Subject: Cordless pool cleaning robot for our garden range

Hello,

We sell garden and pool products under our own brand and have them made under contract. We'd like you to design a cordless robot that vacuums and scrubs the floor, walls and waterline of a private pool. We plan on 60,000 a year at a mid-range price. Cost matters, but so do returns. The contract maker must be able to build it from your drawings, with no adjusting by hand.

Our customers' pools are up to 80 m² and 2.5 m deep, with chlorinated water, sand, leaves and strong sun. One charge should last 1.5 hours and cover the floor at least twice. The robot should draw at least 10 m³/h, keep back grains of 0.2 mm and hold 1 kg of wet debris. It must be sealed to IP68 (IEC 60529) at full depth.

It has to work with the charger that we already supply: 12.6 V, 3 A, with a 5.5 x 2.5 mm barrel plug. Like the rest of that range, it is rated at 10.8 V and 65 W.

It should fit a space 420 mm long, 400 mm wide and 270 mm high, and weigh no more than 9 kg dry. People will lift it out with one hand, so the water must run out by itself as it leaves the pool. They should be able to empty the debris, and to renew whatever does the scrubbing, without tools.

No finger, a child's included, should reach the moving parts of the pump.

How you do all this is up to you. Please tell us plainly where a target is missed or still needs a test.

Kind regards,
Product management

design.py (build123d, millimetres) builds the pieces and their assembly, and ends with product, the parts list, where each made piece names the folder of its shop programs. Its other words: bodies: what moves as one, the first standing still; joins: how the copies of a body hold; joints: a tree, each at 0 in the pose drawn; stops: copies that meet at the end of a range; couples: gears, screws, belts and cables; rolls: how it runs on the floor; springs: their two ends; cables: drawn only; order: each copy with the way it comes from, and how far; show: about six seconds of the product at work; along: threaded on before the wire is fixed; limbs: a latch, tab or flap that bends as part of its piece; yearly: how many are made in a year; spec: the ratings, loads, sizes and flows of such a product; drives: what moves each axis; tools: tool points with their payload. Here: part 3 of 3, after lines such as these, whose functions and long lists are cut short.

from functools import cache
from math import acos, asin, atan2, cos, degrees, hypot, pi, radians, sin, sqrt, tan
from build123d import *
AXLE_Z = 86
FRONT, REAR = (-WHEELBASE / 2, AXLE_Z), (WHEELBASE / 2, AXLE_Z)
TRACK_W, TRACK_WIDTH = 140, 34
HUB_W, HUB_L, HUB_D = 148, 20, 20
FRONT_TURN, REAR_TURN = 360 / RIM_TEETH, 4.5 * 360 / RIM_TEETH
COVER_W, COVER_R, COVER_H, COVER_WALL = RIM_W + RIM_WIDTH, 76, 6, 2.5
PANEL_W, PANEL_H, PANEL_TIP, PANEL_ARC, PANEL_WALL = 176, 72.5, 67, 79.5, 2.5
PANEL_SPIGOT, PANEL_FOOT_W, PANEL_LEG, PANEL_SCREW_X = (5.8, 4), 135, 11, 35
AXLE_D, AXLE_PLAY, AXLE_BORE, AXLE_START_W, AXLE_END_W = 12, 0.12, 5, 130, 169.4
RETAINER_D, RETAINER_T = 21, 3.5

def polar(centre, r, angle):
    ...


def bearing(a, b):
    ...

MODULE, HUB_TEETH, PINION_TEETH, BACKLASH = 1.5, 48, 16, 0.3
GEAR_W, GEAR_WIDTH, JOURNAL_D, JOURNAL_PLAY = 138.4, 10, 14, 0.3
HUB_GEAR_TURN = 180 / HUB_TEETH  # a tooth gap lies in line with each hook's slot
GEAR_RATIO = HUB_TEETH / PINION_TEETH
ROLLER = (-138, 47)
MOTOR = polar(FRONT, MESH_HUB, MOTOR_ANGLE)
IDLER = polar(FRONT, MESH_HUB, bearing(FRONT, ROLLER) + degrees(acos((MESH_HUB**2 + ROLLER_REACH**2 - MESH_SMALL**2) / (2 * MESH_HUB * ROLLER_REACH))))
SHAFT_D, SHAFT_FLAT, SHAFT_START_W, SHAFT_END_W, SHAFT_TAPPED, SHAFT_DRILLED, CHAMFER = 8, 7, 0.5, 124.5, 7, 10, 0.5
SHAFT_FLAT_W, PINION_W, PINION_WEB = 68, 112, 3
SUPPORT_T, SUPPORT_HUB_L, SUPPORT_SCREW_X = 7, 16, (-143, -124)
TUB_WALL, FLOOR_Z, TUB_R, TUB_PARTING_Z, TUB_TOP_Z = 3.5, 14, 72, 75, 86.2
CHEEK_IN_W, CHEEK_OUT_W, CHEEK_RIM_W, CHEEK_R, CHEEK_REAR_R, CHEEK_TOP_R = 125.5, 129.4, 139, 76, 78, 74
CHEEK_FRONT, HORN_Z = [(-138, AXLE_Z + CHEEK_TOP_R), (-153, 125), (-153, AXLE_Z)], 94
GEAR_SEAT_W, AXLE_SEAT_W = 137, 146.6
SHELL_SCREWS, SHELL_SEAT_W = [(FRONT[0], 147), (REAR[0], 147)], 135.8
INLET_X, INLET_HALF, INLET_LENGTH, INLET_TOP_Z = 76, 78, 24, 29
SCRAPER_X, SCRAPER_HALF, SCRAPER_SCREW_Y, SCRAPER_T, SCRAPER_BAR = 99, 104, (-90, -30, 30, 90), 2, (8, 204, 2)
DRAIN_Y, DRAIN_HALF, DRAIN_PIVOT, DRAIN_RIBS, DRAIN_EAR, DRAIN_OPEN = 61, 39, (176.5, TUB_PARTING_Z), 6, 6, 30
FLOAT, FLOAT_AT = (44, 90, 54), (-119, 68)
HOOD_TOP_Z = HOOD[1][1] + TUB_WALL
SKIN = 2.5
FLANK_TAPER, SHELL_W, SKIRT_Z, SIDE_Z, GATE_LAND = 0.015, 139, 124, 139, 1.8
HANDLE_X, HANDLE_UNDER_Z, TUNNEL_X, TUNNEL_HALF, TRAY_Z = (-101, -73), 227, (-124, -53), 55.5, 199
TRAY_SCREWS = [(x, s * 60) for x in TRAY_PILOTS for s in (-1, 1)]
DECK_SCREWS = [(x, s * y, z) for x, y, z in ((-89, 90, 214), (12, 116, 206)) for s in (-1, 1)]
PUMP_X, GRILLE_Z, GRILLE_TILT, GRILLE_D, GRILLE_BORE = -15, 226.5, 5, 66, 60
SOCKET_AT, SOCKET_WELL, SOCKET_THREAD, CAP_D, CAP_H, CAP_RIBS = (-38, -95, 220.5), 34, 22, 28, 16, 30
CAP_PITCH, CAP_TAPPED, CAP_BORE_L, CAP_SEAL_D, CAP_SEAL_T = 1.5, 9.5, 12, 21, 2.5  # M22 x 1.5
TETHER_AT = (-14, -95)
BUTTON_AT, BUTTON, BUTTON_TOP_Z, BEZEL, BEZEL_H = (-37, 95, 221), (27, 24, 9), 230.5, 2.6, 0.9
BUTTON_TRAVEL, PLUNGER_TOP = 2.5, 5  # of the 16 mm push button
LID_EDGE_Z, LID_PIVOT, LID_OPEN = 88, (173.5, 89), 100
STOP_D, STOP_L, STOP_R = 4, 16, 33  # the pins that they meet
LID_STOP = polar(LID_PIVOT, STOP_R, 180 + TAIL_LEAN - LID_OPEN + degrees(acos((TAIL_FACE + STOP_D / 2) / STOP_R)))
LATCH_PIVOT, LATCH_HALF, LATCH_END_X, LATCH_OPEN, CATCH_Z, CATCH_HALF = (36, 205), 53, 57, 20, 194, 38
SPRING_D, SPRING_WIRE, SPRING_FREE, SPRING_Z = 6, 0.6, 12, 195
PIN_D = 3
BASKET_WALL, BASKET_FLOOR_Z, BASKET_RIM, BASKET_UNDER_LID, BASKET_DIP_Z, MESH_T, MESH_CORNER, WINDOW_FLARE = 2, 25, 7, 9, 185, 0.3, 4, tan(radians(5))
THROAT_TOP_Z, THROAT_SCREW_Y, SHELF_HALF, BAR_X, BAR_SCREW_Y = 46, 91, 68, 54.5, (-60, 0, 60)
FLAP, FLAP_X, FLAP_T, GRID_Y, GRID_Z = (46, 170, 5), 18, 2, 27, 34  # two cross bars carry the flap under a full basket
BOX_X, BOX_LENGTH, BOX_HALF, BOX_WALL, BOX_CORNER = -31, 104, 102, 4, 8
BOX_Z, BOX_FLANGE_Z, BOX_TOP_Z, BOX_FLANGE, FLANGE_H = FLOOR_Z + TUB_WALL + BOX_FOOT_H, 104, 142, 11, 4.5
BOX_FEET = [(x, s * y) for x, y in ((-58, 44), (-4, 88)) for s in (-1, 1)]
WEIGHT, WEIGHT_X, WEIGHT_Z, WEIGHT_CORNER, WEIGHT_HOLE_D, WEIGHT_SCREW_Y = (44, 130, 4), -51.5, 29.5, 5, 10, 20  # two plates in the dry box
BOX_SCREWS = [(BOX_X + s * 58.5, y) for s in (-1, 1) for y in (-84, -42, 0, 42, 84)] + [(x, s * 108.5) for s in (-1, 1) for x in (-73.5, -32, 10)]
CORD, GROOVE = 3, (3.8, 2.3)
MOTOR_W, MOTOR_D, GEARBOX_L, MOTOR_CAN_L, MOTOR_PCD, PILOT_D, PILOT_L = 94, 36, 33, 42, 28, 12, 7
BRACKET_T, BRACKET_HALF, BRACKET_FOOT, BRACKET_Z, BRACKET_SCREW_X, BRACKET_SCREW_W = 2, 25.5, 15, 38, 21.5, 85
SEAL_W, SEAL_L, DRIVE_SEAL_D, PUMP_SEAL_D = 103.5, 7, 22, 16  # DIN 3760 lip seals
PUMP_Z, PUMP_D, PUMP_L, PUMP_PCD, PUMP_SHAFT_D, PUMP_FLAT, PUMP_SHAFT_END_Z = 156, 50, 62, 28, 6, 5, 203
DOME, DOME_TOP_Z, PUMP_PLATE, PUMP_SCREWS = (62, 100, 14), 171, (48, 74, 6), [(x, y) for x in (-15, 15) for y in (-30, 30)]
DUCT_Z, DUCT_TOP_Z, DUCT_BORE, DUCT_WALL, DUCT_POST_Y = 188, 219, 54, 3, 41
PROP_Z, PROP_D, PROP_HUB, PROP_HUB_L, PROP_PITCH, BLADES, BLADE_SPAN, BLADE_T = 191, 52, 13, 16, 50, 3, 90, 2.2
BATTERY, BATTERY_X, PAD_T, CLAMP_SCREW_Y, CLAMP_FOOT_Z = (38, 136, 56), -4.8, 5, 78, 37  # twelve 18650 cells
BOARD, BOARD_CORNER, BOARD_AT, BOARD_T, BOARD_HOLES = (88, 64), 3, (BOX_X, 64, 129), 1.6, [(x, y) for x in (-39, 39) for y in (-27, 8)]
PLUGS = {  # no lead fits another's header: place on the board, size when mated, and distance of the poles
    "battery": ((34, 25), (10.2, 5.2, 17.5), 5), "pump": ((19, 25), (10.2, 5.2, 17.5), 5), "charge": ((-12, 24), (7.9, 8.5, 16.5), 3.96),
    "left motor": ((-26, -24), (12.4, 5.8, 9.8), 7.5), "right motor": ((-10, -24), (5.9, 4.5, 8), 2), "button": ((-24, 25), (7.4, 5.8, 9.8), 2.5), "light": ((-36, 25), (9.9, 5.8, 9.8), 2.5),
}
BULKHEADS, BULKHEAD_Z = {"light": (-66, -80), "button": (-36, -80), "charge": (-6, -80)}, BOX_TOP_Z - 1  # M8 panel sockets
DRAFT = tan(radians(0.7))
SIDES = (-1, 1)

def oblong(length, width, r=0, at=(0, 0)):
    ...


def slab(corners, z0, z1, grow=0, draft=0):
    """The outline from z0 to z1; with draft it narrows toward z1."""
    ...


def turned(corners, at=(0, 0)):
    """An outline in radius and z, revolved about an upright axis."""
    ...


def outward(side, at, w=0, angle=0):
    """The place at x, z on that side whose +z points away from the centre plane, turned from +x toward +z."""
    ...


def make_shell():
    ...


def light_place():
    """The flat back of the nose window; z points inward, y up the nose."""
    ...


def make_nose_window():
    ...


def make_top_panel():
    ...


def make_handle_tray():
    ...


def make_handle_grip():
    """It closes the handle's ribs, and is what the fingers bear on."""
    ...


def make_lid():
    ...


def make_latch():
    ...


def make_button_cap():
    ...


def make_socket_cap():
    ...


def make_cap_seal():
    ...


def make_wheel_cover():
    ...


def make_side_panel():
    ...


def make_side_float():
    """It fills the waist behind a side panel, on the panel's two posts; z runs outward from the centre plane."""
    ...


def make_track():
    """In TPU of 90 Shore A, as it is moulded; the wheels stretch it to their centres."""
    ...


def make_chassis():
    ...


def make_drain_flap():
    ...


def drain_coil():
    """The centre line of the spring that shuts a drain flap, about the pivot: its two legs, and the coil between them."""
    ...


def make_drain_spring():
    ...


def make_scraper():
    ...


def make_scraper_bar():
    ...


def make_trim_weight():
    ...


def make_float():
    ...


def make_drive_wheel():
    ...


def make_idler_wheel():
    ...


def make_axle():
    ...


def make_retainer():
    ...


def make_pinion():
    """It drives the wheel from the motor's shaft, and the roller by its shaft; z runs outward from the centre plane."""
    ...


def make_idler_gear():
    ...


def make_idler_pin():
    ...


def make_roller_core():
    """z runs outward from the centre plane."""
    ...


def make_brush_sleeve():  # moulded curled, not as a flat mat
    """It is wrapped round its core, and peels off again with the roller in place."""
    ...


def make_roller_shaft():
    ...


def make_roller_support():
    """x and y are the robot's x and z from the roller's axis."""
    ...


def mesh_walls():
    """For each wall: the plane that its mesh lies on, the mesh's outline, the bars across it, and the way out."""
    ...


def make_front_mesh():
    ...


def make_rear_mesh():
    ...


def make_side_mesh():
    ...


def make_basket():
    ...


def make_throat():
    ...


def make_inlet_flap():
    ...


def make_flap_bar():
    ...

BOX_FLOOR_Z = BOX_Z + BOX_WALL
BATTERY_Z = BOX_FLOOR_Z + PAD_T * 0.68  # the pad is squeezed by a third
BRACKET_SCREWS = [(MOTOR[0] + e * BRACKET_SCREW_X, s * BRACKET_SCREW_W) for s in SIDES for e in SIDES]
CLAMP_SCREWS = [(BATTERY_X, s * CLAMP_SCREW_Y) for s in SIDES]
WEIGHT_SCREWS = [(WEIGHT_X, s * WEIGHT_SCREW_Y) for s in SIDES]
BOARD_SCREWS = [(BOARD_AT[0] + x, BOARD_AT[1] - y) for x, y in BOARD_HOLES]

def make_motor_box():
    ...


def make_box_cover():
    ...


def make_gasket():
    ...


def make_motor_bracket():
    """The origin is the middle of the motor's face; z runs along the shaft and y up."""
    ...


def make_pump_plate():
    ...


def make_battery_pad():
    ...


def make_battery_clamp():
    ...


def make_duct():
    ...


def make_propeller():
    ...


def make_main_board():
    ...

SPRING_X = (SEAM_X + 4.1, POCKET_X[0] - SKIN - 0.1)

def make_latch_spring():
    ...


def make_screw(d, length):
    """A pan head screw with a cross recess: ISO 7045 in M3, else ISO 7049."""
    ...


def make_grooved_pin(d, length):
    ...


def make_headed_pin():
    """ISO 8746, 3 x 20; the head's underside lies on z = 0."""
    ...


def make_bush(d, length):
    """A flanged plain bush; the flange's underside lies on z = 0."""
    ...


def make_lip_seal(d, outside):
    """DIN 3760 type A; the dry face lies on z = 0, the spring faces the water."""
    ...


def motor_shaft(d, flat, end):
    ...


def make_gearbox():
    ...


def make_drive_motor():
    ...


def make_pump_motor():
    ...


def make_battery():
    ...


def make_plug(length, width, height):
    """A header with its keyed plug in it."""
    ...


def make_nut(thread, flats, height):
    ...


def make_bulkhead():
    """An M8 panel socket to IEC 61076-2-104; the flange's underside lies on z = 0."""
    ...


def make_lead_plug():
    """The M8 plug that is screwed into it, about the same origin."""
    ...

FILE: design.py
def make_switch():
    """The head's underside lies on z = 0; the lead is potted in below."""
    return turned([(0, -33), (7, -33, 1.5), (7, -15), (8, -15), (8, 0), (9, 0), (9, 1.4), (8.4, 2), (6.1, 2), (6.1, -2.1 - BUTTON_TRAVEL), (0, -2.1 - BUTTON_TRAVEL)])


def make_plunger():
    return turned([(0, -2), (6, -2), (6, PLUNGER_TOP, 0.2), (0, PLUNGER_TOP)])


def make_socket():
    """A 5.5 x 2.5 barrel socket, potted in an M22 body; the flange's underside lies on z = 0."""
    r = SOCKET_THREAD / 2
    return turned([(0, -20), (8, -20, 2), (8, -11), (r, -11), (r, 0), (r + 2.5, 0), (r + 2.5, 2), (r, 2), (r, 8.2), (r - 0.8, 9), (8, 9), (8, 12), (2.85, 12), (2.85, 2), (1.25, 2), (1.25, 10), (0, 10)])


def make_status_light():
    return slab(oblong(7, 36, 2), 0, 5)


# ======== Places

SIDE_NAMES = {-1: "left", 1: "right"}
FLIP = Rot(180, 0, 0)
WHEELS = [(s, at, turn) for s in SIDES for at, turn in ((FRONT, FRONT_TURN), (REAR, REAR_TURN))]


def meshed(driver, angle, teeth, follower):
    """How far a 16-tooth gear is turned to mesh with its driver."""
    line = bearing(driver, follower)
    return line + 180 + 180 / PINION_TEETH - (angle - line) * teeth / PINION_TEETH


MOTOR_TURN, IDLER_TURN = (meshed(FRONT, FRONT_TURN + HUB_GEAR_TURN, HUB_TEETH, at) for at in (MOTOR, IDLER))
ROLLER_TURN = meshed(IDLER, IDLER_TURN, PINION_TEETH, ROLLER) + 360 / PINION_TEETH
PINIONS = [(s, at, turn) for s in SIDES for at, turn in ((MOTOR, MOTOR_TURN), (ROLLER, ROLLER_TURN))]
MOTOR_PLACES = [outward(s, MOTOR, MOTOR_W, 90 + 90 * s) for s in SIDES]
PUMP_PLACE = Pos(PUMP_X, 0, PUMP_Z) * Rot(0, 0, 90)
BOARD_PLACE = Pos(*BOARD_AT) * FLIP
FACE_HOLES = [Pos(*polar((0, 0), MOTOR_PCD / 2, 45 + 90 * k), BRACKET_T) for k in range(4)]
COIL_PLACES = [Pos(0, s * DRAIN_Y, 0) * outward(-1, DRAIN_PIVOT, DRAIN_HALF - DRAIN_EAR - 3.2) for s in SIDES]
PLUG_PLACES = {name: BOARD_PLACE * Pos(*at, BOARD_T) for name, (at, size, pitch) in PLUGS.items()}

if __name__ == "__main__":
    track, cover, panel, pinion, axle, retainer = make_track(), make_wheel_cover(), make_side_panel(), make_pinion(), make_axle(), make_retainer()
    drive_wheel, idler_wheel, idler_gear, idler_pin, drain_spring = make_drive_wheel(), make_idler_wheel(), make_idler_gear(), make_idler_pin(), make_drain_spring()
    core, sleeve, roller_shaft, drain_flap, weight, foam = make_roller_core(), make_brush_sleeve(), make_roller_shaft(), make_drain_flap(), make_trim_weight(), make_float()
    gearbox, motor, output, bracket = make_gearbox(), make_drive_motor(), motor_shaft(SHAFT_D, SHAFT_FLAT, SHAFT_END_W - MOTOR_W), make_motor_bracket()
    wheel_bush, gear_bush, drive_seal, pump_seal = make_bush(AXLE_D, 9), make_bush(JOURNAL_D, 12), make_lip_seal(SHAFT_D, DRIVE_SEAL_D), make_lip_seal(PUMP_SHAFT_D, PUMP_SEAL_D)
    bulkhead, bulkhead_nut, lead_plug, drain_pin = make_bulkhead(), make_nut(10, 12, 2.5), make_lead_plug(), make_headed_pin()
    side_float, side_mesh, walls = make_side_float(), make_side_mesh(), mesh_walls()
    assembly = Compound(children=[
        Pos() * make_chassis(),  # Chassis-1
        Pos() * make_shell(),  # Shell-1
        Pos() * make_top_panel(),  # Top panel-1
        Pos() * make_handle_tray(),  # Handle tray-1
        Pos() * make_handle_grip(),  # Handle grip-1
        Pos() * make_nose_window(),  # Nose window-1
        Location(light_place()) * make_status_light(),  # Status light-1
        Pos(*BUTTON_AT) * make_switch(),  # Switch-1
        Pos(*BUTTON_AT) * make_plunger(),  # Switch plunger-1
        Pos(*BUTTON_AT) * Pos(0, 0, -SKIN) * make_nut(16, 18, 3),  # Switch nut-1
        Pos(*BUTTON_AT) * make_button_cap(),  # Button cap-1
        Pos(*SOCKET_AT) * make_socket(),  # Charging socket-1
        Pos(*SOCKET_AT) * Pos(0, 0, -SKIN) * make_nut(SOCKET_THREAD, 27, 4),  # Socket nut-1
        Pos(*SOCKET_AT) * Pos(0, 0, 2) * make_socket_cap(),  # Socket cap-1
        Pos(*SOCKET_AT) * Pos(0, 0, 2 + CAP_BORE_L - CAP_SEAL_T) * make_cap_seal(),  # Cap seal-1
        Pos() * make_lid(),  # Lid-1
        Pos() * make_latch(),  # Latch-1
        Pos(SPRING_X[0], 0, SPRING_Z) * Rot(0, 90, 0) * make_latch_spring(),  # Latch spring-1
        *[outward(s, LATCH_PIVOT, LATCH_HALF - 5.5) * make_grooved_pin(PIN_D, 10) for s in SIDES],  # Latch pin
        *[outward(s, LID_PIVOT, CHEEK_RIM_W - 20.5) * make_grooved_pin(PIN_D, 20) for s in SIDES],  # Lid pin
        *[outward(s, LID_STOP, SHELL_SEAT_W - STOP_L) * make_grooved_pin(STOP_D, STOP_L) for s in SIDES],  # Stop pin
        *[Pos(0, s * DRAIN_Y, 0) * drain_flap for s in SIDES],  # Drain flap
        *[Pos(0, s * DRAIN_Y, 0) * outward(e, DRAIN_PIVOT, DRAIN_HALF - DRAIN_EAR - 3.8) * drain_pin for s in SIDES for e in SIDES],  # Drain pin
        *[place * drain_spring for place in COIL_PLACES],  # Drain spring
        Pos(SCRAPER_X, 0, FLOOR_Z) * make_scraper(),  # Scraper-1
        Pos(SCRAPER_X, 0, FLOOR_Z - SCRAPER_T - SKIN) * make_scraper_bar(),  # Scraper bar-1
        *[Pos(WEIGHT_X, 0, WEIGHT_Z + k * WEIGHT[2]) * weight for k in range(2)],  # Trim weight
        *[Pos(FLOAT_AT[0], s * FLOAT_AT[1], HOOD_TOP_Z + FLOAT[2] / 2) * foam for s in SIDES],  # Float
        *[outward(s, (0, AXLE_Z), TRACK_W) * track for s in SIDES],  # Track
        *[outward(s, (0, AXLE_Z)) * panel for s in SIDES],  # Side panel
        *[outward(s, (0, AXLE_Z)) * side_float for s in SIDES],  # Side float
        *[outward(s, FRONT, 0, FRONT_TURN) * drive_wheel for s in SIDES],  # Drive wheel
        *[outward(s, REAR, 0, REAR_TURN) * idler_wheel for s in SIDES],  # Idler wheel
        *[outward(s, at, COVER_W, turn) * cover for s, at, turn in WHEELS],  # Wheel cover
        *[outward(s, at, w) * face * wheel_bush for s, at, turn in WHEELS for w, face in ((HUB_W, FLIP), (HUB_W + HUB_L, Pos()))],  # Wheel bush
        *[outward(s, at, AXLE_START_W) * axle for s, at, turn in WHEELS],  # Axle
        *[outward(s, at, AXLE_END_W) * retainer for s, at, turn in WHEELS],  # Retainer
        *[outward(s, at, 0, turn) * pinion for s, at, turn in PINIONS],  # Pinion
        *[outward(s, at, GEAR_SEAT_W) * gear_bush for s, at, turn in PINIONS],  # Pinion bush
        *[outward(s, IDLER, GEAR_W, IDLER_TURN) * idler_gear for s in SIDES],  # Idler gear
        *[outward(s, IDLER, GEAR_W + GEAR_WIDTH + 0.3) * idler_pin for s in SIDES],  # Idler pin
        outward(-1, ROLLER) * make_roller_support(),  # Roller support-1
        *[outward(s, ROLLER, 0, ROLLER_TURN) * roller_shaft for s in SIDES],  # Roller shaft
        *[outward(s, ROLLER, 0, ROLLER_TURN) * core for s in SIDES],  # Roller core
        *[outward(s, ROLLER, 0, ROLLER_TURN) * sleeve for s in SIDES],  # Brush sleeve
        Pos() * make_basket(),  # Basket-1
        Location(walls[0][0]) * make_front_mesh(),  # Front mesh-1
        Location(walls[1][0]) * make_rear_mesh(),  # Rear mesh-1
        *[Location(wall[0]) * side_mesh for wall in walls[2:]],  # Side mesh
        Pos() * make_throat(),  # Throat-1
        Pos(BAR_X, 0, THROAT_TOP_Z) * make_inlet_flap(),  # Inlet flap-1
        Pos(BAR_X, 0, THROAT_TOP_Z + FLAP_T) * make_flap_bar(),  # Flap bar-1
        Pos() * make_motor_box(),  # Motor box-1
        Pos() * make_box_cover(),  # Box cover-1
        Pos(0, 0, BOX_FLANGE_Z - GROOVE[1] + CORD / 2) * make_gasket(),  # Gasket-1
        *[place * gearbox for place in MOTOR_PLACES],  # Drive gearbox
        *[place * motor for place in MOTOR_PLACES],  # Drive motor
        *[outward(s, MOTOR, MOTOR_W, MOTOR_TURN) * output for s in SIDES],  # Drive shaft
        *[place * bracket for place in MOTOR_PLACES],  # Motor bracket
        *[outward(s, MOTOR, SEAL_W) * drive_seal for s in SIDES],  # Drive seal
        PUMP_PLACE * make_pump_motor(),  # Pump motor-1
        Pos(PUMP_X, 0, PUMP_Z) * motor_shaft(PUMP_SHAFT_D, PUMP_FLAT, PUMP_SHAFT_END_Z - PUMP_Z),  # Pump shaft-1
        Pos(PUMP_X, 0, PUMP_Z) * make_pump_plate(),  # Pump plate-1
        *[Pos(PUMP_X, 0, DOME_TOP_Z + k * SEAL_L) * pump_seal for k in range(2)],  # Pump seal
        Pos(PUMP_X, 0, PROP_Z) * make_propeller(),  # Propeller-1
        Pos(PUMP_X, 0, DUCT_Z) * make_duct(),  # Duct-1
        Pos(BATTERY_X, 0, BOX_FLOOR_Z) * make_battery_pad(),  # Battery pad-1
        Pos(BATTERY_X, 0, BATTERY_Z) * make_battery(),  # Battery-1
        Pos(BATTERY_X, 0, 0) * make_battery_clamp(),  # Battery clamp-1
        BOARD_PLACE * make_main_board(),  # Main board-1
        PLUG_PLACES["battery"] * make_plug(*PLUGS["battery"][1]),  # Power connector-1
        PLUG_PLACES["pump"] * make_plug(*PLUGS["pump"][1]),  # Pump connector-1
        PLUG_PLACES["charge"] * make_plug(*PLUGS["charge"][1]),  # Charge connector-1
        PLUG_PLACES["left motor"] * make_plug(*PLUGS["left motor"][1]),  # Left drive connector-1
        PLUG_PLACES["right motor"] * make_plug(*PLUGS["right motor"][1]),  # Right drive connector-1
        PLUG_PLACES["button"] * make_plug(*PLUGS["button"][1]),  # Button connector-1
        PLUG_PLACES["light"] * make_plug(*PLUGS["light"][1]),  # Light connector-1
        Pos(*BULKHEADS["light"], BULKHEAD_Z) * bulkhead,  # Light socket-1
        Pos(*BULKHEADS["light"], BULKHEAD_Z) * lead_plug,  # Light plug-1
        Pos(*BULKHEADS["button"], BULKHEAD_Z) * bulkhead,  # Signal socket-1
        Pos(*BULKHEADS["button"], BULKHEAD_Z) * lead_plug,  # Signal plug-1
        Pos(*BULKHEADS["charge"], BULKHEAD_Z) * bulkhead,  # Supply socket-1
        Pos(*BULKHEADS["charge"], BULKHEAD_Z) * lead_plug,  # Supply plug-1
        *[Pos(*at, BOX_TOP_Z - BOX_WALL) * bulkhead_nut for at in BULKHEADS.values()],  # Bulkhead nut
        *[place * hole * make_screw(3, 6) for place in MOTOR_PLACES + [PUMP_PLACE] for hole in FACE_HOLES],  # Motor screw
        *[outward(s, at, SHAFT_END_W + PINION_WEB) * make_screw(3, 8) for s, at, turn in PINIONS],  # Shaft screw
        Pos(PUMP_X, 0, PUMP_SHAFT_END_Z + SKIN) * make_screw(3, 8),  # Shaft screw-5
        *[Pos(*at, BRACKET_Z + BRACKET_T) * make_screw(2.9, 9.5) for at in BRACKET_SCREWS],  # Bracket screw
        *[Pos(*at, CLAMP_FOOT_Z + SKIN) * make_screw(2.9, 9.5) for at in CLAMP_SCREWS],  # Clamp screw
        *[Pos(*at, WEIGHT_Z + 2 * WEIGHT[2]) * make_screw(4.2, 16) for at in WEIGHT_SCREWS],  # Weight screw
        *[Pos(PUMP_X + x, y, PUMP_Z) * FLIP * make_screw(2.9, 9.5) for x, y in PUMP_SCREWS],  # Plate screw
        *[Pos(*at, BOARD_AT[2] - BOARD_T) * FLIP * make_screw(2.9, 9.5) for at in BOARD_SCREWS],  # Board screw
        *[Pos(*at, BOX_FLANGE_Z + BOX_WALL) * make_screw(3.5, 13) for at in BOX_SCREWS],  # Flange screw
        *[Pos(PUMP_X, s * DUCT_POST_Y, DUCT_Z + SKIN) * make_screw(3.5, 13) for s in SIDES],  # Duct screw
        *[Pos(*at, FLOOR_Z) * FLIP * make_screw(4.2, 16) for at in BOX_FEET],  # Unit screw
        *[Pos(SCRAPER_X, y, FLOOR_Z - SCRAPER_T - SKIN) * FLIP * make_screw(2.9, 13) for y in SCRAPER_SCREW_Y],  # Scraper screw
        *[Pos(x, 0, HOOD_TOP_Z) * make_screw(2.9, 13) for x in SUPPORT_SCREW_X],  # Support screw
        *[outward(s, (e * PANEL_SCREW_X, AXLE_Z), PANEL_FOOT_W + PANEL_WALL) * make_screw(3.5, 9.5) for s in SIDES for e in SIDES],  # Panel screw
        *[outward(s, at, AXLE_END_W + RETAINER_T) * make_screw(4.2, 45) for s, at, turn in WHEELS],  # Axle screw
        *[outward(s, at, SHELL_W - DRAFT * (at[1] - HORN_Z) + 0.02) * make_screw(3.5, 9.5) for s in SIDES for at in SHELL_SCREWS],  # Shell screw
        *[Pos(x, y, z - SKIN) * FLIP * make_screw(4.2, 13) for x, y, z in DECK_SCREWS],  # Deck screw
        *[Pos(*at, TRAY_Z - SKIN) * FLIP * make_screw(2.9, 9.5) for at in TRAY_SCREWS],  # Tray screw
        *[Pos(INLET_X, s * THROAT_SCREW_Y, BASKET_FLOOR_Z + BASKET_WALL + 2) * make_screw(2.9, 9.5) for s in SIDES],  # Throat screw
        *[Pos(BAR_X, y, THROAT_TOP_Z + FLAP_T + SKIN) * make_screw(2.9, 13) for y in BAR_SCREW_Y],  # Bar screw
    ])


# ======== Product

WHITE, GREY, DARK, BLUE, BLACK = "#f1f1ee plastic", "#d2d3d8 plastic", "#3f464e plastic", "#12a5dc plastic", "black plastic"
UP, DOWN, FORWARD = [0, 0, 1], [0, 0, -1], [0, -1, 0]  # FORWARD is the axis about which a wheel turns to drive ahead
# The motors are made to order from catalogue frames, with long stainless shafts that are flatted, tapped, and polished to Ra 0.2 under the seals.
DRIVE = "planetary gear motor 36 mm, 12 V 9 W, 71:1, 80 rpm, 0.9 N m, stainless D-shaft 8 x 30.5"
PUMP = "DC pump motor 50 mm, wound for 10.8 V, 45 W, 2800 rpm, 0.12 N m, two ball bearings, stainless D-shaft 6 x 47"
SWITCH = "sealed push button 16 mm, momentary, spring return, IP68, 3 A, potted lead"
SOCKET = "sealed DC charging socket 5.5 x 2.5, M22, IP68, 5 A, potted lead"
BULKHEAD = "circular connector M8 {}, {} pins, panel, front mount, 3 A, potted, with sealing ring and nut, IP68"
LEAD_PLUG = "circular cable plug M8 {}, {} pins, straight, 3 A, with cable seal, IP68"
CODING = {"Light": ("B", 5), "Signal": ("A", 3), "Supply": ("A", 4)}  # no plug fits another's socket
BUSH = "flanged plain bush {}, {}"

MADE = {
    "Chassis": ("ABS", DARK), "Shell": ("ASA", WHITE), "Top panel": ("ASA", DARK), "Handle tray": ("ASA", DARK), "Handle grip": ("ASA", DARK), "Nose window": ("PC", "#4a5560 plastic"),
    "Button cap": ("ASA", BLUE), "Socket cap": ("PP", WHITE), "Cap seal": ("silicone", "#b5482f rubber"), "Lid": ("PC", "#1d2440 plastic"), "Latch": ("acetal (POM)", BLUE),
    "Latch spring": ("stainless steel 304", "stainless steel"), "Drain spring": ("stainless spring steel 301", "stainless steel"), "Drain flap": ("acetal (POM)", DARK), "Scraper": ("rubber EPDM", "black rubber"),
    "Float": ("foam", "black"), "Side float": ("foam", "black"),
    "Scraper bar": ("acetal (POM)", DARK), "Trim weight": ("mild steel S235", "zinc steel"), "Track": ("TPU", "#56616a rubber"), "Side panel": ("ASA", WHITE),
    "Drive wheel": ("acetal (POM)", DARK), "Idler wheel": ("ABS", DARK), "Wheel cover": ("ASA", WHITE), "Axle": ("stainless steel 316", "stainless steel"),
    "Retainer": ("acetal (POM)", GREY), "Pinion": ("acetal (POM)", WHITE), "Idler gear": ("acetal (POM)", GREY), "Idler pin": ("stainless steel 316", "stainless steel"),
    "Roller support": ("acetal (POM)", GREY), "Roller shaft": ("stainless steel 316", "stainless steel"), "Roller core": ("ABS", GREY), "Brush sleeve": ("rubber EPDM", "#30343b rubber"),
    "Basket": ("PP", GREY), "Front mesh": ("fabric", "#b9bfc6"), "Rear mesh": ("fabric", "#b9bfc6"), "Side mesh": ("fabric", "#b9bfc6"),  # polyester filter mesh of 180 microns, drawn as solid sheets
    "Throat": ("PP", GREY), "Inlet flap": ("silicone", "black rubber"), "Flap bar": ("PP", BLACK),
    "Motor box": ("PC-ABS", BLACK), "Box cover": ("PC-ABS", BLACK), "Gasket": ("silicone", "#b5482f rubber"), "Motor bracket": ("galvanised steel DX51D", "zinc steel"),
    "Pump plate": ("galvanised steel DX51D", "zinc steel"), "Propeller": ("PP-GF30", "#123c8c plastic"), "Duct": ("ABS", BLUE), "Battery pad": ("foam", "black"),
    "Battery clamp": ("ABS", GREY), "Main board": ("FR4", "green"),
}
STANDARD = {
    "Motor screw": "ISO7045 M3x6", "Shaft screw": "ISO7045 M3x8",
    **{f"{name} screw": "TAPPING 2.9x9.5" for name in ("Bracket", "Clamp", "Plate", "Board", "Tray", "Throat")},
    **{f"{name} screw": "TAPPING 2.9x13" for name in ("Support", "Bar", "Scraper")}, "Shell screw": "TAPPING 3.5x9.5", "Flange screw": "TAPPING 3.5x13", "Duct screw": "TAPPING 3.5x13",
    "Deck screw": "TAPPING 4.2x13", "Unit screw": "TAPPING 4.2x16", "Weight screw": "TAPPING 4.2x16", "Panel screw": "TAPPING 3.5x9.5", "Axle screw": "TAPPING 4.2x45",
}


def thread(d, pitch, z0, z1, male=False, at=(0, 0)):
    return {"male": male, "d": d, "pitch": pitch, "from": [*at, z0], "to": [*at, z1]}


def bought(name, material, finish, grams, *threads):
    return {"bought": name, "material": material, "finish": finish, "grams": grams, **({"threads": list(threads)} if threads else {})}


def copies(name, *numbers):
    return [f"{name}-{n}" for n in numbers]


def every(name, count):
    return copies(name, *range(1, count + 1))


def put(names, way=None, travel=None, **words):
    return {"put": [names] if isinstance(names, str) else names, **({"from": way, "travel": travel} if way else {}), **words}


face_threads = [thread(3, 0.5, 0, -7, at=polar((0, 0), MOTOR_PCD / 2, 45 + 90 * k)) for k in range(4)]
drive_end, pump_end = SHAFT_END_W - MOTOR_W, PUMP_SHAFT_END_Z - PUMP_Z
pieces = {
    **{name: {"folder": name.lower().replace(" ", "_"), "material": material, "finish": finish} for name, (material, finish) in MADE.items()},
    **{name: {"bought": size, "material": "stainless steel 316", "finish": "stainless steel"} for name, size in STANDARD.items()},
    "Drive gearbox": bought(DRIVE, "steel and zinc", "steel", 160, *face_threads),
    "Drive motor": bought(DRIVE, "zinc steel", "grey zinc steel", 165),
    "Drive shaft": bought(DRIVE, "stainless steel 316", "stainless steel", 16, thread(3, 0.5, drive_end, drive_end - 8)),
    "Pump motor": bought(PUMP, "zinc steel", "grey zinc steel", 520, *face_threads),
    "Pump shaft": bought(PUMP, "stainless steel 316", "stainless steel", 13, thread(3, 0.5, pump_end, pump_end - 8)),
    "Battery": bought("lithium-ion battery pack 3S4P of 18650 cells, 10.8 V 12 Ah, 15 A, with protection board, fuse and thermistor", "cells in PVC sleeve", "#2b63c6 plastic", 600),
    "Drive seal": bought("rotary shaft seal 8 x 22 x 7, type A, fkm, stainless spring, packed with waterproof grease", "rubber FKM", "black rubber", 5.1),
    "Pump seal": bought("rotary shaft seal 6 x 16 x 7, type A, fkm, stainless spring, packed with waterproof grease", "rubber FKM", "black rubber", 2.7),
    "Wheel bush": bought(BUSH.format("12 x 14 x 9, flange 20", "acetal"), "acetal (POM)", "dark grey plastic", 0.8),
    "Pinion bush": bought(BUSH.format("14 x 16 x 12, flange 22", "self-lubricating PET"), "PET", "dark grey plastic", 1.1),
    **{name: bought(f"grooved pin {size}, stainless A4", "stainless steel 316", "stainless steel", grams) for name, size, grams in (
        ("Latch pin", "3 x 10, ISO 8745", 0.55), ("Lid pin", "3 x 20, ISO 8745", 1.1), ("Stop pin", "4 x 16, ISO 8745", 1.6), ("Drain pin", "3 x 20 with round head, ISO 8746", 1.4))},
    "Switch": bought(SWITCH, "stainless steel 316", "stainless steel", 14, thread(16, 1, 0, -15, True)),
    "Switch plunger": bought(SWITCH, "stainless steel 316", "stainless steel", 3),
    "Switch nut": bought(SWITCH, "stainless steel 316", "stainless steel", 2.4, thread(16, 1, 0, -3)),
    "Charging socket": bought(SOCKET, "PA6", BLACK, 14, thread(SOCKET_THREAD, CAP_PITCH, 0, -11, True), thread(SOCKET_THREAD, CAP_PITCH, 2, 9, True)),
    "Socket nut": bought(SOCKET, "PA6", BLACK, 1.5, thread(SOCKET_THREAD, CAP_PITCH, 0, -4)),
    "Status light": bought("potted LED module 12 V 0.3 W, blue and yellow, IP68, with lead", "epoxy", "#3d8fe0 plastic", 3),
    **{f"{name} socket": bought(BULKHEAD.format(*code), "stainless steel 316", "stainless steel", 6, thread(10, 0.75, 0, -12, True), thread(8, 1, 3, -4)) for name, code in CODING.items()},
    **{f"{name} plug": bought(LEAD_PLUG.format(*code), "TPU, stainless ring", BLACK, 6, thread(8, 1, -3.5, 3, True)) for name, code in CODING.items()},
    "Bulkhead nut": bought("panel nut M10 x 0.75, 12 across flats", "stainless steel 316", "stainless steel", 1, thread(10, 0.75, 0, -2.5)),
    "Power connector": bought("Amass header XT30UPB-M with keyed plug XT30U-F, 15 A", "PA6", "yellow plastic", 2),
    "Pump connector": bought("Amass header XT30UPB-F with keyed plug XT30U-M, 15 A", "PA6", "yellow plastic", 2),
    "Charge connector": bought("JST VH header B2P-VH with keyed plug VHR-2N, 10 A", "PA6", "white plastic", 1.3),
    "Left drive connector": bought("JST XH header B4B-XH-A with keyed plug XHP-4, 3 A", "PA6", "white plastic", 0.9),
    "Right drive connector": bought("JST PH header B2B-PH-K with keyed plug PHR-2, 2 A", "PA6", "white plastic", 0.3),
    "Button connector": bought("JST XH header B2B-XH-A with keyed plug XHP-2, 3 A", "PA6", "white plastic", 0.5),
    "Light connector": bought("JST XH header B3B-XH-A with keyed plug XHP-3, 3 A", "PA6", "white plastic", 0.7),
}
pieces["Drain spring"]["flexible"] = True
pieces["Socket cap"]["threads"] = [thread(SOCKET_THREAD, CAP_PITCH, 0, CAP_TAPPED)]
pieces["Roller shaft"]["threads"] = [thread(3, 0.5, SHAFT_END_W, SHAFT_END_W - SHAFT_TAPPED)]

plug_copies = [f"{name} connector-1" for name in ("Power", "Pump", "Charge", "Left drive", "Right drive", "Button", "Light")]
basket_copies = ["Basket-1", "Front mesh-1", "Rear mesh-1", *every("Side mesh", 2), "Throat-1", "Inlet flap-1", "Flap bar-1", *every("Throat screw", 2), *every("Bar screw", 3)]
bodies = {
    "chassis": ["Chassis-1"],
    "propeller": ["Pump shaft-1", "Propeller-1", "Shaft screw-5"],
    "lid": ["Lid-1", "Latch spring-1"],
    "latch": ["Latch-1", *every("Latch pin", 2)],
    "basket": basket_copies,
    "button": ["Switch plunger-1", "Button cap-1"],
    "cap": ["Socket cap-1", "Cap seal-1"],
}
joins = [
    ["Nose window-1", "Shell-1", "glue"], ["Status light-1", "Nose window-1", "glue"], ["Battery pad-1", "Motor box-1", "glue"], ["Button cap-1", "Switch plunger-1", "glue"],
    ["Handle grip-1", "Top panel-1", "glue"], ["Cap seal-1", "Socket cap-1", "press"],
    *([mesh_copy, "Basket-1", "overmould"] for mesh_copy in basket_copies[1:5]),
    *([seal, "Box cover-1", "press"] for seal in every("Pump seal", 2)),
    *([plug, "Main board-1", "solder"] for plug in plug_copies),
]
joints = [
    {"name": "pump", "type": "hinge", "on": "chassis", "moves": "propeller", "at": [PUMP_X, 0, PROP_Z], "axis": UP},
    {"name": "latch", "type": "hinge", "on": "lid", "moves": "latch", "at": [LATCH_PIVOT[0], 0, LATCH_PIVOT[1]], "axis": FORWARD, "range": [0, LATCH_OPEN]},
    {"name": "lid", "type": "hinge", "on": "chassis", "moves": "lid", "at": [LID_PIVOT[0], 0, LID_PIVOT[1]], "axis": [0, 1, 0], "range": [0, LID_OPEN], "after": {"latch": LATCH_OPEN}, "holds_by": "hand"},
    {"name": "basket", "type": "slide", "on": "chassis", "moves": "basket", "at": [INLET_X, 0, BASKET_FLOOR_Z], "axis": UP, "range": [0, 220], "after": {"latch": LATCH_OPEN, "lid": LID_OPEN}, "comes_out": True, "holds_by": "hand"},
    {"name": "button", "type": "slide", "on": "chassis", "moves": "button", "at": list(BUTTON_AT), "axis": DOWN, "range": [0, BUTTON_TRAVEL], "holds_by": ["Switch plunger-1", "Switch-1"]},
    {"name": "cap", "type": "screw", "on": "chassis", "moves": "cap", "at": list(SOCKET_AT), "axis": UP, "pitch": CAP_PITCH, "range": [0, 2520], "comes_out": True},
]
stops = [
    {"joint": "lid", "at": 0, "between": ["Lid-1", "Shell-1"]}, {"joint": "lid", "at": LID_OPEN, "between": ["Lid-1", "Stop pin-1"]},
    {"joint": "latch", "at": 0, "between": ["Latch-1", "Lid-1"]}, {"joint": "latch", "at": LATCH_OPEN, "between": ["Latch-1", "Lid-1"]},
    {"joint": "basket", "at": 0, "between": ["Basket-1", "Chassis-1"]},
]
couples, drives = [], [{"joint": "pump", "by": ["Pump motor-1", "Pump shaft-1"], "rated": 0.12, "peak": 0.3, "speed": 2800 * 6}]
springs = [{"copy": "Latch spring-1", "from": ["latch", [SPRING_X[0], 0, SPRING_Z]], "to": ["lid", [SPRING_X[1], 0, SPRING_Z]]}]
for n, s in enumerate(SIDES, 1):
    side, front, rear = SIDE_NAMES[s], 2 * n - 1, 2 * n
    turning = {
        "front wheel": (FRONT, [f"Drive wheel-{n}", f"Wheel cover-{front}", *copies("Wheel bush", 2 * front - 1, 2 * front)]),
        "rear wheel": (REAR, [f"Idler wheel-{n}", f"Wheel cover-{rear}", *copies("Wheel bush", 2 * rear - 1, 2 * rear)]),
        "pinion": (MOTOR, [f"Drive shaft-{n}", f"Pinion-{front}", f"Shaft screw-{front}"]),
        "idler": (IDLER, [f"Idler gear-{n}"]),
        "roller": (ROLLER, [f"Roller shaft-{n}", f"Roller core-{n}", f"Brush sleeve-{n}", f"Pinion-{rear}", f"Shaft screw-{rear}"]),
    }
    for name, ((x, z), members) in turning.items():
        bodies[f"{side} {name}"] = members
        joints.append({"name": f"{side} {name}", "type": "hinge", "on": "chassis", "moves": f"{side} {name}", "at": [x, s * GEAR_W, z], "axis": FORWARD})
        if "wheel" in name:
            joins += [[members[1], members[0], "snap"], [members[2], members[0], "press"], [members[3], members[0], "press"]]  # boss and retainer also keep the bushes in
    bodies[f"{side} drain"] = [f"Drain flap-{n}", *copies("Drain pin", front, rear)]
    joints.append({"name": f"{side} drain", "type": "hinge", "on": "chassis", "moves": f"{side} drain", "at": [DRAIN_PIVOT[0], s * DRAIN_Y, DRAIN_PIVOT[1]], "axis": FORWARD, "range": [0, DRAIN_OPEN], "holds_by": "load"})
    upper_leg, _, lower_leg = (COIL_PLACES[n - 1] * edge for edge in drain_coil())
    springs.append({"copy": f"Drain spring-{n}", "from": ["chassis", list(upper_leg @ 0)], "to": [f"{side} drain", list(lower_leg @ 1)]})
    stops += [{"joint": f"{side} drain", "at": at, "between": [f"Drain flap-{n}", "Chassis-1"]} for at in (0, DRAIN_OPEN)]
    joins += [[f"{name}-{n}", "Chassis-1", "press"] for name in ("Lid pin", "Stop pin", "Idler pin")] + [[bush, "Chassis-1", "press"] for bush in copies("Pinion bush", front, rear)]
    joins += [[pin, f"Drain flap-{n}", "press"] for pin in copies("Drain pin", front, rear)] + [[f"Latch pin-{n}", "Latch-1", "press"], [f"Drive seal-{n}", "Motor box-1", "press"]]
    joins += [[f"Roller core-{n}", f"Roller shaft-{n}", "overmould"], [f"Float-{n}", "Chassis-1", "glue"]]
    joins += [[f"Brush sleeve-{n}", f"Roller core-{n}", "snap"]]
    couples += [
        {"follows": f"{side} pinion", "drive": f"{side} front wheel", "ratio": -GEAR_RATIO, "between": [f"Pinion-{front}", f"Drive wheel-{n}"]},
        {"follows": f"{side} idler", "drive": f"{side} front wheel", "ratio": -GEAR_RATIO, "between": [f"Idler gear-{n}", f"Drive wheel-{n}"]},
        {"follows": f"{side} roller", "drive": f"{side} idler", "ratio": -1, "between": [f"Pinion-{rear}", f"Idler gear-{n}"]},
        {"follows": f"{side} rear wheel", "drive": f"{side} front wheel", "between": [f"Idler wheel-{n}", f"Drive wheel-{n}"], "belt": f"Track-{n}"},  # the track is toothed, and stretched onto its wheels
    ]
    drives.append({"joint": f"{side} front wheel", "by": [f"Drive gearbox-{n}", f"Drive shaft-{n}"], "rated": 2.4, "peak": 3.9, "speed": 135})  # 11 m/min


def on_each_side(steps):
    """The steps for the left, then for the right: each gets its side's number and the way out on that side."""
    return [step for n, s in enumerate(SIDES, 1) for step in steps(n, [0, s, 0], [0, -s, 0])]


def pair(name, n):
    return copies(name, 2 * n - 1, 2 * n)


order = [
    # the box's cover with pump motor, board and sockets
    {"group": "pump", "steps": [put(["Pump motor-1", "Pump shaft-1"]), put("Pump plate-1", UP, 60), put(copies("Motor screw", 9, 10, 11, 12), UP, 20)]},
    {"group": "board", "steps": [put("Main board-1"), put(plug_copies, DOWN, 20)]},
    {"group": "cover", "steps": [
        put("Box cover-1"), put("Pump seal-1", UP, 25), put("Pump seal-2", UP, 20), put([f"{name} socket-1" for name in CODING], UP, 40), put(every("Bulkhead nut", 3), DOWN, 50),
        put("@pump", DOWN, 120), put(every("Plate screw", 4), DOWN, 90), put("@board", DOWN, 50), put(every("Board screw", 4), DOWN, 50)]},
    # the sealed unit
    *on_each_side(lambda n, out, inward: [{"group": f"motor {n}", "steps": [
        put([f"Drive gearbox-{n}", f"Drive motor-{n}", f"Drive shaft-{n}"]), put(f"Motor bracket-{n}", out, 60), put(copies("Motor screw", *range(4 * n - 3, 4 * n + 1)), out, 40)]}]),
    {"group": "unit", "steps": [
        put("Motor box-1"), put("Trim weight-1", UP, 90), put("Trim weight-2", UP, 90), put(every("Weight screw", 2), UP, 90),
        *on_each_side(lambda n, out, inward: [put(f"Drive seal-{n}", out, 20), put(f"@motor {n}", path=[[0, 27 * inward[1], 0], [0, 0, 90]]), put(pair("Bracket screw", n), UP, 90)]),
        put("Battery pad-1", UP, 90), put("Battery-1", UP, 90), put("Battery clamp-1", UP, 90), put(every("Clamp screw", 2), UP, 90), put("Gasket-1", UP, 20),
        # battery and drive motors are plugged in while the cover is held 100 above the box; their leads then lie in loops
        put("@cover", UP, 100), put(every("Flange screw", 16), UP, 60), put("Propeller-1", UP, 25), put("Shaft screw-5", UP, 20), put("Duct-1", UP, 45), put(every("Duct screw", 2), UP, 45)]},
    # the roller; each core is moulded round its shaft, not pushed onto it
    *on_each_side(lambda n, out, inward: [{"group": f"roller {n}", "steps": [put(f"Roller shaft-{n}"), put(f"Roller core-{n}", out, 130), put(f"Brush sleeve-{n}", in_place="wound")]}]),
    {"group": "roller", "steps": [put("Roller support-1"), *on_each_side(lambda n, out, inward: [put(f"@roller {n}", out, 20)])]},
    # the shell with top panel, lid and latch
    {"group": "cap", "steps": [put("Socket cap-1"), put("Cap seal-1", DOWN, 20)]},
    {"group": "deck", "steps": [
        put("Top panel-1"), put("Handle grip-1", DOWN, 40), put("Handle tray-1", DOWN, 20), put(every("Tray screw", 4), DOWN, 20), put("Charging socket-1", UP, 40), put("Socket nut-1", DOWN, 30), put("@cap", UP, 20),
        put(["Switch-1", "Switch plunger-1"], UP, 40), put("Switch nut-1", DOWN, 30), put("Button cap-1", UP, 20)]},
    {"group": "lid", "steps": [put("Lid-1"), put("Latch spring-1", [-1, 0, 0], 20)]},
    {"group": "top", "steps": [
        put("Shell-1"), put("Nose window-1", [-1, 0, 0], 40), put("Status light-1", [1, 0, 0], 30), put("@deck", UP, 50), put(every("Deck screw", 4), DOWN, 130),
        # latch and pins are fitted to the lid on the bench, and the lid is hung last, on its own pins
        put("@lid", [1, 0, 0], 160), put("Latch-1", UP, 40, turn={"at": [LATCH_PIVOT[0], 0, LATCH_PIVOT[1]], "axis": FORWARD, "angle": LATCH_OPEN}),
        *on_each_side(lambda n, out, inward: [put(f"Latch pin-{n}", path=[[0, 10 * out[1], 0], [0, 0, -130]])])]},
    # the basket; its meshes are laid in the mould, and the frame is moulded round them
    {"group": "basket", "steps": [
        put(basket_copies[1:5]), put("Basket-1", DOWN, 220), put("Throat-1", UP, 190), put(every("Throat screw", 2), UP, 190), put("Inlet flap-1", UP, 170), put("Flap bar-1", UP, 170), put(every("Bar screw", 3), UP, 170)]},
    # the wheels with their bushes
    *({"group": f"wheel {k}", "steps": [put(f"{name}-{(k + 1) // 2}"), put(f"Wheel bush-{2 * k - 1}", [0, -s, 0], 25), put(f"Wheel bush-{2 * k}", [0, s, 0], 20)]}
      for k, (s, name) in enumerate(((s, name) for s in SIDES for name in ("Drive wheel", "Idler wheel")), 1)),
    # the line
    put("Chassis-1"), put("Scraper-1", DOWN, 20), put("Scraper bar-1", DOWN, 20), put(every("Scraper screw", 4), DOWN, 20), put(every("Drain flap", 2), [1, 0, 0], 40),
    put(every("Drain spring", 2), [1, 0, 0], 20), put(copies("Drain pin", 1, 3), path=[[0, 21, 0], [20, 0, 0]]), put(copies("Drain pin", 2, 4), path=[[0, -21, 0], [20, 0, 0]]),
    *on_each_side(lambda n, out, inward: [put(pair("Pinion bush", n), out, 30), put(f"Side float-{n}", out, 20), put(f"Side panel-{n}", out, 40), put(pair("Panel screw", n), out, 45)]),
    put("@roller", DOWN, 100), put(every("Support screw", 2), UP, 70), put("@unit", UP, 160), put(every("Unit screw", 4), DOWN, 25),
    # the three plugs hang on leads of 300 or more: they are screwed in from above, in plain view, while the top is held up ahead of the box
    put(every("Float", 2), UP, 80), put("@basket", UP, 220), put([f"{name} plug-1" for name in CODING], UP, 40), put("@top", UP, 140),
    *on_each_side(lambda n, out, inward: [
        put(pair("Shell screw", n), out, 45), put([f"Lid pin-{n}", f"Stop pin-{n}"], out, 30), put(pair("Pinion", n), out, 70), put(pair("Shaft screw", n), out, 60),
        put(f"Idler gear-{n}", out, 45), put(f"Idler pin-{n}", out, 55), put(pair("Axle", n), out, 45), put([f"@wheel {2 * n - 1}"], out, 45), put([f"@wheel {2 * n}"], out, 45),
        put(pair("Retainer", n), out, 20), put(pair("Axle screw", n), out, 55), put(f"Track-{n}", out, 45), put(pair("Wheel cover", n), out, 35)]),
]


def plug_top(name, pin=0):
    """Where a wire leaves its plug."""
    (x, y), size, pitch = PLUGS[name]
    return [BOARD_AT[0] + x + pitch / 2 * pin, BOARD_AT[1] - y, BOARD_AT[2] - BOARD_T - size[2]]


def lead(d, finish, *points):
    return {"d": d, "finish": f"{finish} rubber", "through": [["chassis", list(at), list(way)] for at, way in points]}


# Rails. VBAT: the pack, 10.8 V (9 to 12.6), 6.2 A rated and 13.5 A at the most, through its 15 A protection board, J1 and the 15 A fuse F1. 3V3: regulator U4, 30 mA, for controller U1 and inertial sensor U5.
# Left and right drive motor, 1 A and 1.5 A at the limit: H-bridges U2 and U3, by J2 and J3 and a red and a black wire each. They have no brake and no encoder.
# Pump motor, 4.2 A and 10.5 A at the limit, where comparator U6 ends each pulse: MOSFET Q1 with freewheel diode D1, by J4 and a red and a black wire.
# It starts 20 s after the button is pressed, slowly, and U1 stops it if its current shows that it runs dry or is jammed.
# U1 holds the three motors to 65 W together.
# Charging socket, 12.6 V 3 A: by the 4-pin plug (two pins a pole), J5, switch Q4, which opens above 13.7 V, and diode D2, which keeps it dead in water.
# Button, which starts and stops all three motors: by the 3-pin plug and J6 to U1. Status light, 25 mA a colour: through the resettable 0.2 A fuse F2, transistors Q2 and Q3, J7 and the 5-pin plug.
AHEAD, BACK, LEFT, RIGHT = (-1, 0, 0), (1, 0, 0), (0, -1, 0), (0, 1, 0)
cables = []
for pin, colour in ((-1, "red"), (1, "black")):
    for s in SIDES:  # about 200 long, with a loop under the board
        end_x, end_y, z = MOTOR[0] + 12 * pin, s * (MOTOR_W - GEARBOX_L - MOTOR_CAN_L - 3), 103 - 2 * s - pin
        loop = [((-20, 90, z), BACK), ((12, 76, z), LEFT), ((-20, 62, z), AHEAD)]
        lane = end_x - 4 * (pin > 0) + s
        cables.append(lead(1.6, colour, (plug_top(f"{SIDE_NAMES[s]} motor", pin), DOWN), *loop, ((lane, 46, 99), LEFT), ((lane, end_y + 16, 99), LEFT), ((end_x, end_y, MOTOR[1] + 1.5), DOWN)))
    x, y, z = plug_top("pump", pin)
    cables.append(lead(2.4, colour, ((x, y, z), DOWN), ((x, y - 14, PUMP_Z - PUMP_L - 3.4), LEFT), ((PUMP_X + 1.5, 12 * pin, PUMP_Z - PUMP_L - 3.4), (-0.7, -0.7, 0))))
    x, back, z = BATTERY_X + 15 + 1.5 * pin, BATTERY_X - 14.5 - 1.5 * pin, BATTERY_Z + BATTERY[2] + 6
    loop = [((x, 20, z), LEFT), ((x, -70, z + 2), LEFT), ((BATTERY_X, -86 - 1.5 * pin, z + 5), AHEAD), ((back, -66, z + 7), RIGHT)]  # 230 long, with a loop round the pack's far end
    cables.append(lead(2.4, colour, (plug_top("battery", pin), DOWN), *loop, ((back, -44, z - 10), DOWN)))
for name, x in (("light", -70), ("button", -60), ("charge", -50)):
    top, at = plug_top(name), BULKHEADS[name]
    inside = [(top, DOWN), ((x, top[1] - 18, min(top[2] - 9, 106)), LEFT), ((x, -36, 106), LEFT), ((*at, BULKHEAD_Z - 15), UP)]
    outside = {  # each lead's slack lies low, away from the duct's mouth
        "light": [((-74, -94, 193), (-0.5, -0.85, 0)), ((-84, -107, 172), DOWN), ((-84, -85, 152), RIGHT), ((-82, 38, 166), RIGHT), ((-97, 54, 168), AHEAD), ((-112, 38, 168), LEFT),
                  ((-118, 8, 156), (-0.5, -0.75, -0.4)), (light_place().from_local_coords((0, 0, 5)), -light_place().z_dir)],
        "button": [((-43, -67, 193), (-0.5, 0.85, 0)), ((-56, -46, 174), (-0.2, 0.5, -0.8)), ((-58, 0, 147), RIGHT), ((-60, 88, 147), RIGHT), ((-38, 112, 147), BACK), ((-10, 94, 147), LEFT),
                   ((-22, 76, 153), (-0.9, 0, 0.4)), ((*BUTTON_AT[:2], BUTTON_AT[2] - 33), UP)],
        "charge": [((-4, -96, 194), LEFT), ((4, -113, 172), DOWN), ((-18, -115, 120), AHEAD), ((-74, -115, 120), AHEAD), ((-90, -115, 136), UP), ((-74, -115, 152), BACK), ((*SOCKET_AT[:2], SOCKET_AT[2] - 20), UP)],
    }[name]
    cables.append(lead(3.6, "black", *inside, ((*at, BULKHEAD_Z + 39.5), UP), *outside))
cables.append({"d": 1.6, "finish": "white plastic", "through": [
    ["chassis", [SOCKET_AT[0] + 1.4, SOCKET_AT[1] - 1.4, SOCKET_AT[2] + CAP_H + 1.6], [0.7, -0.7, 0]], ["chassis", [TETHER_AT[0] - 4, TETHER_AT[1] - 11, 239], [1, 0, -0.1]],
    ["chassis", [TETHER_AT[0] + 3, TETHER_AT[1] - 5, 232], [0, 0.6, -0.8]], ["chassis", [TETHER_AT[0], TETHER_AT[1] - 1, 223], DOWN]]})

product = {
    "name": "Cordless pool cleaning robot",
    "yearly": 60000,
    "pieces": pieces,
    "bodies": bodies,
    "joins": joins,
    "joints": joints,
    "stops": stops,
    "couples": couples,
    "drives": drives,
    "rolls": {"along": [-1, 0, 0], "wheels": [[f"{SIDE_NAMES[s]} front wheel", f"Drive wheel-{n}"] for n, s in enumerate(SIDES, 1)]},
    "limbs": [{"name": "inlet flap", "of": "Inlet flap-1", "box": [[5.5, -90, -1], [45, 90, 3]], "at": [BAR_X + 5.5, 0, THROAT_TOP_Z + FLAP_T / 2], "axis": FORWARD, "range": [0, 50]}],
    "springs": springs,
    "tools": [{"on": "Basket-1", "at": [90, 0, 80], "payload_kg": 1}],
    "cables": cables,
    "order": order,
    "show": [
        {"move": {"button": BUTTON_TRAVEL}, "seconds": 0.3}, {"move": {"button": 0}, "seconds": 0.2}, {"light": True, "seconds": 0.2},
        {"move": {"roll": 400, "pump": 3600, "inlet flap": 45}, "seconds": 2.5, "steady": True}, {"move": {"inlet flap": 0, "left drain": DRAIN_OPEN, "right drain": DRAIN_OPEN}, "seconds": 0.5},
        {"move": {"latch": LATCH_OPEN}, "seconds": 0.4}, {"move": {"lid": LID_OPEN}, "seconds": 1}, {"move": {"basket": 200}, "seconds": 1.2},
    ],
    "spec": {
        "size": [372, 360, 240], "grams": 8000, "volts": 10.8, "watts": 65, "ip": 68, "run_hours": 1.5,
        "flows": [{"of": "water", "bar": 0.02, "in": [INLET_X, 0, FLOOR_Z + 3], "out": [PUMP_X, 13, DUCT_TOP_Z - 3], "open": {"inlet flap": 45}}],
    },
}
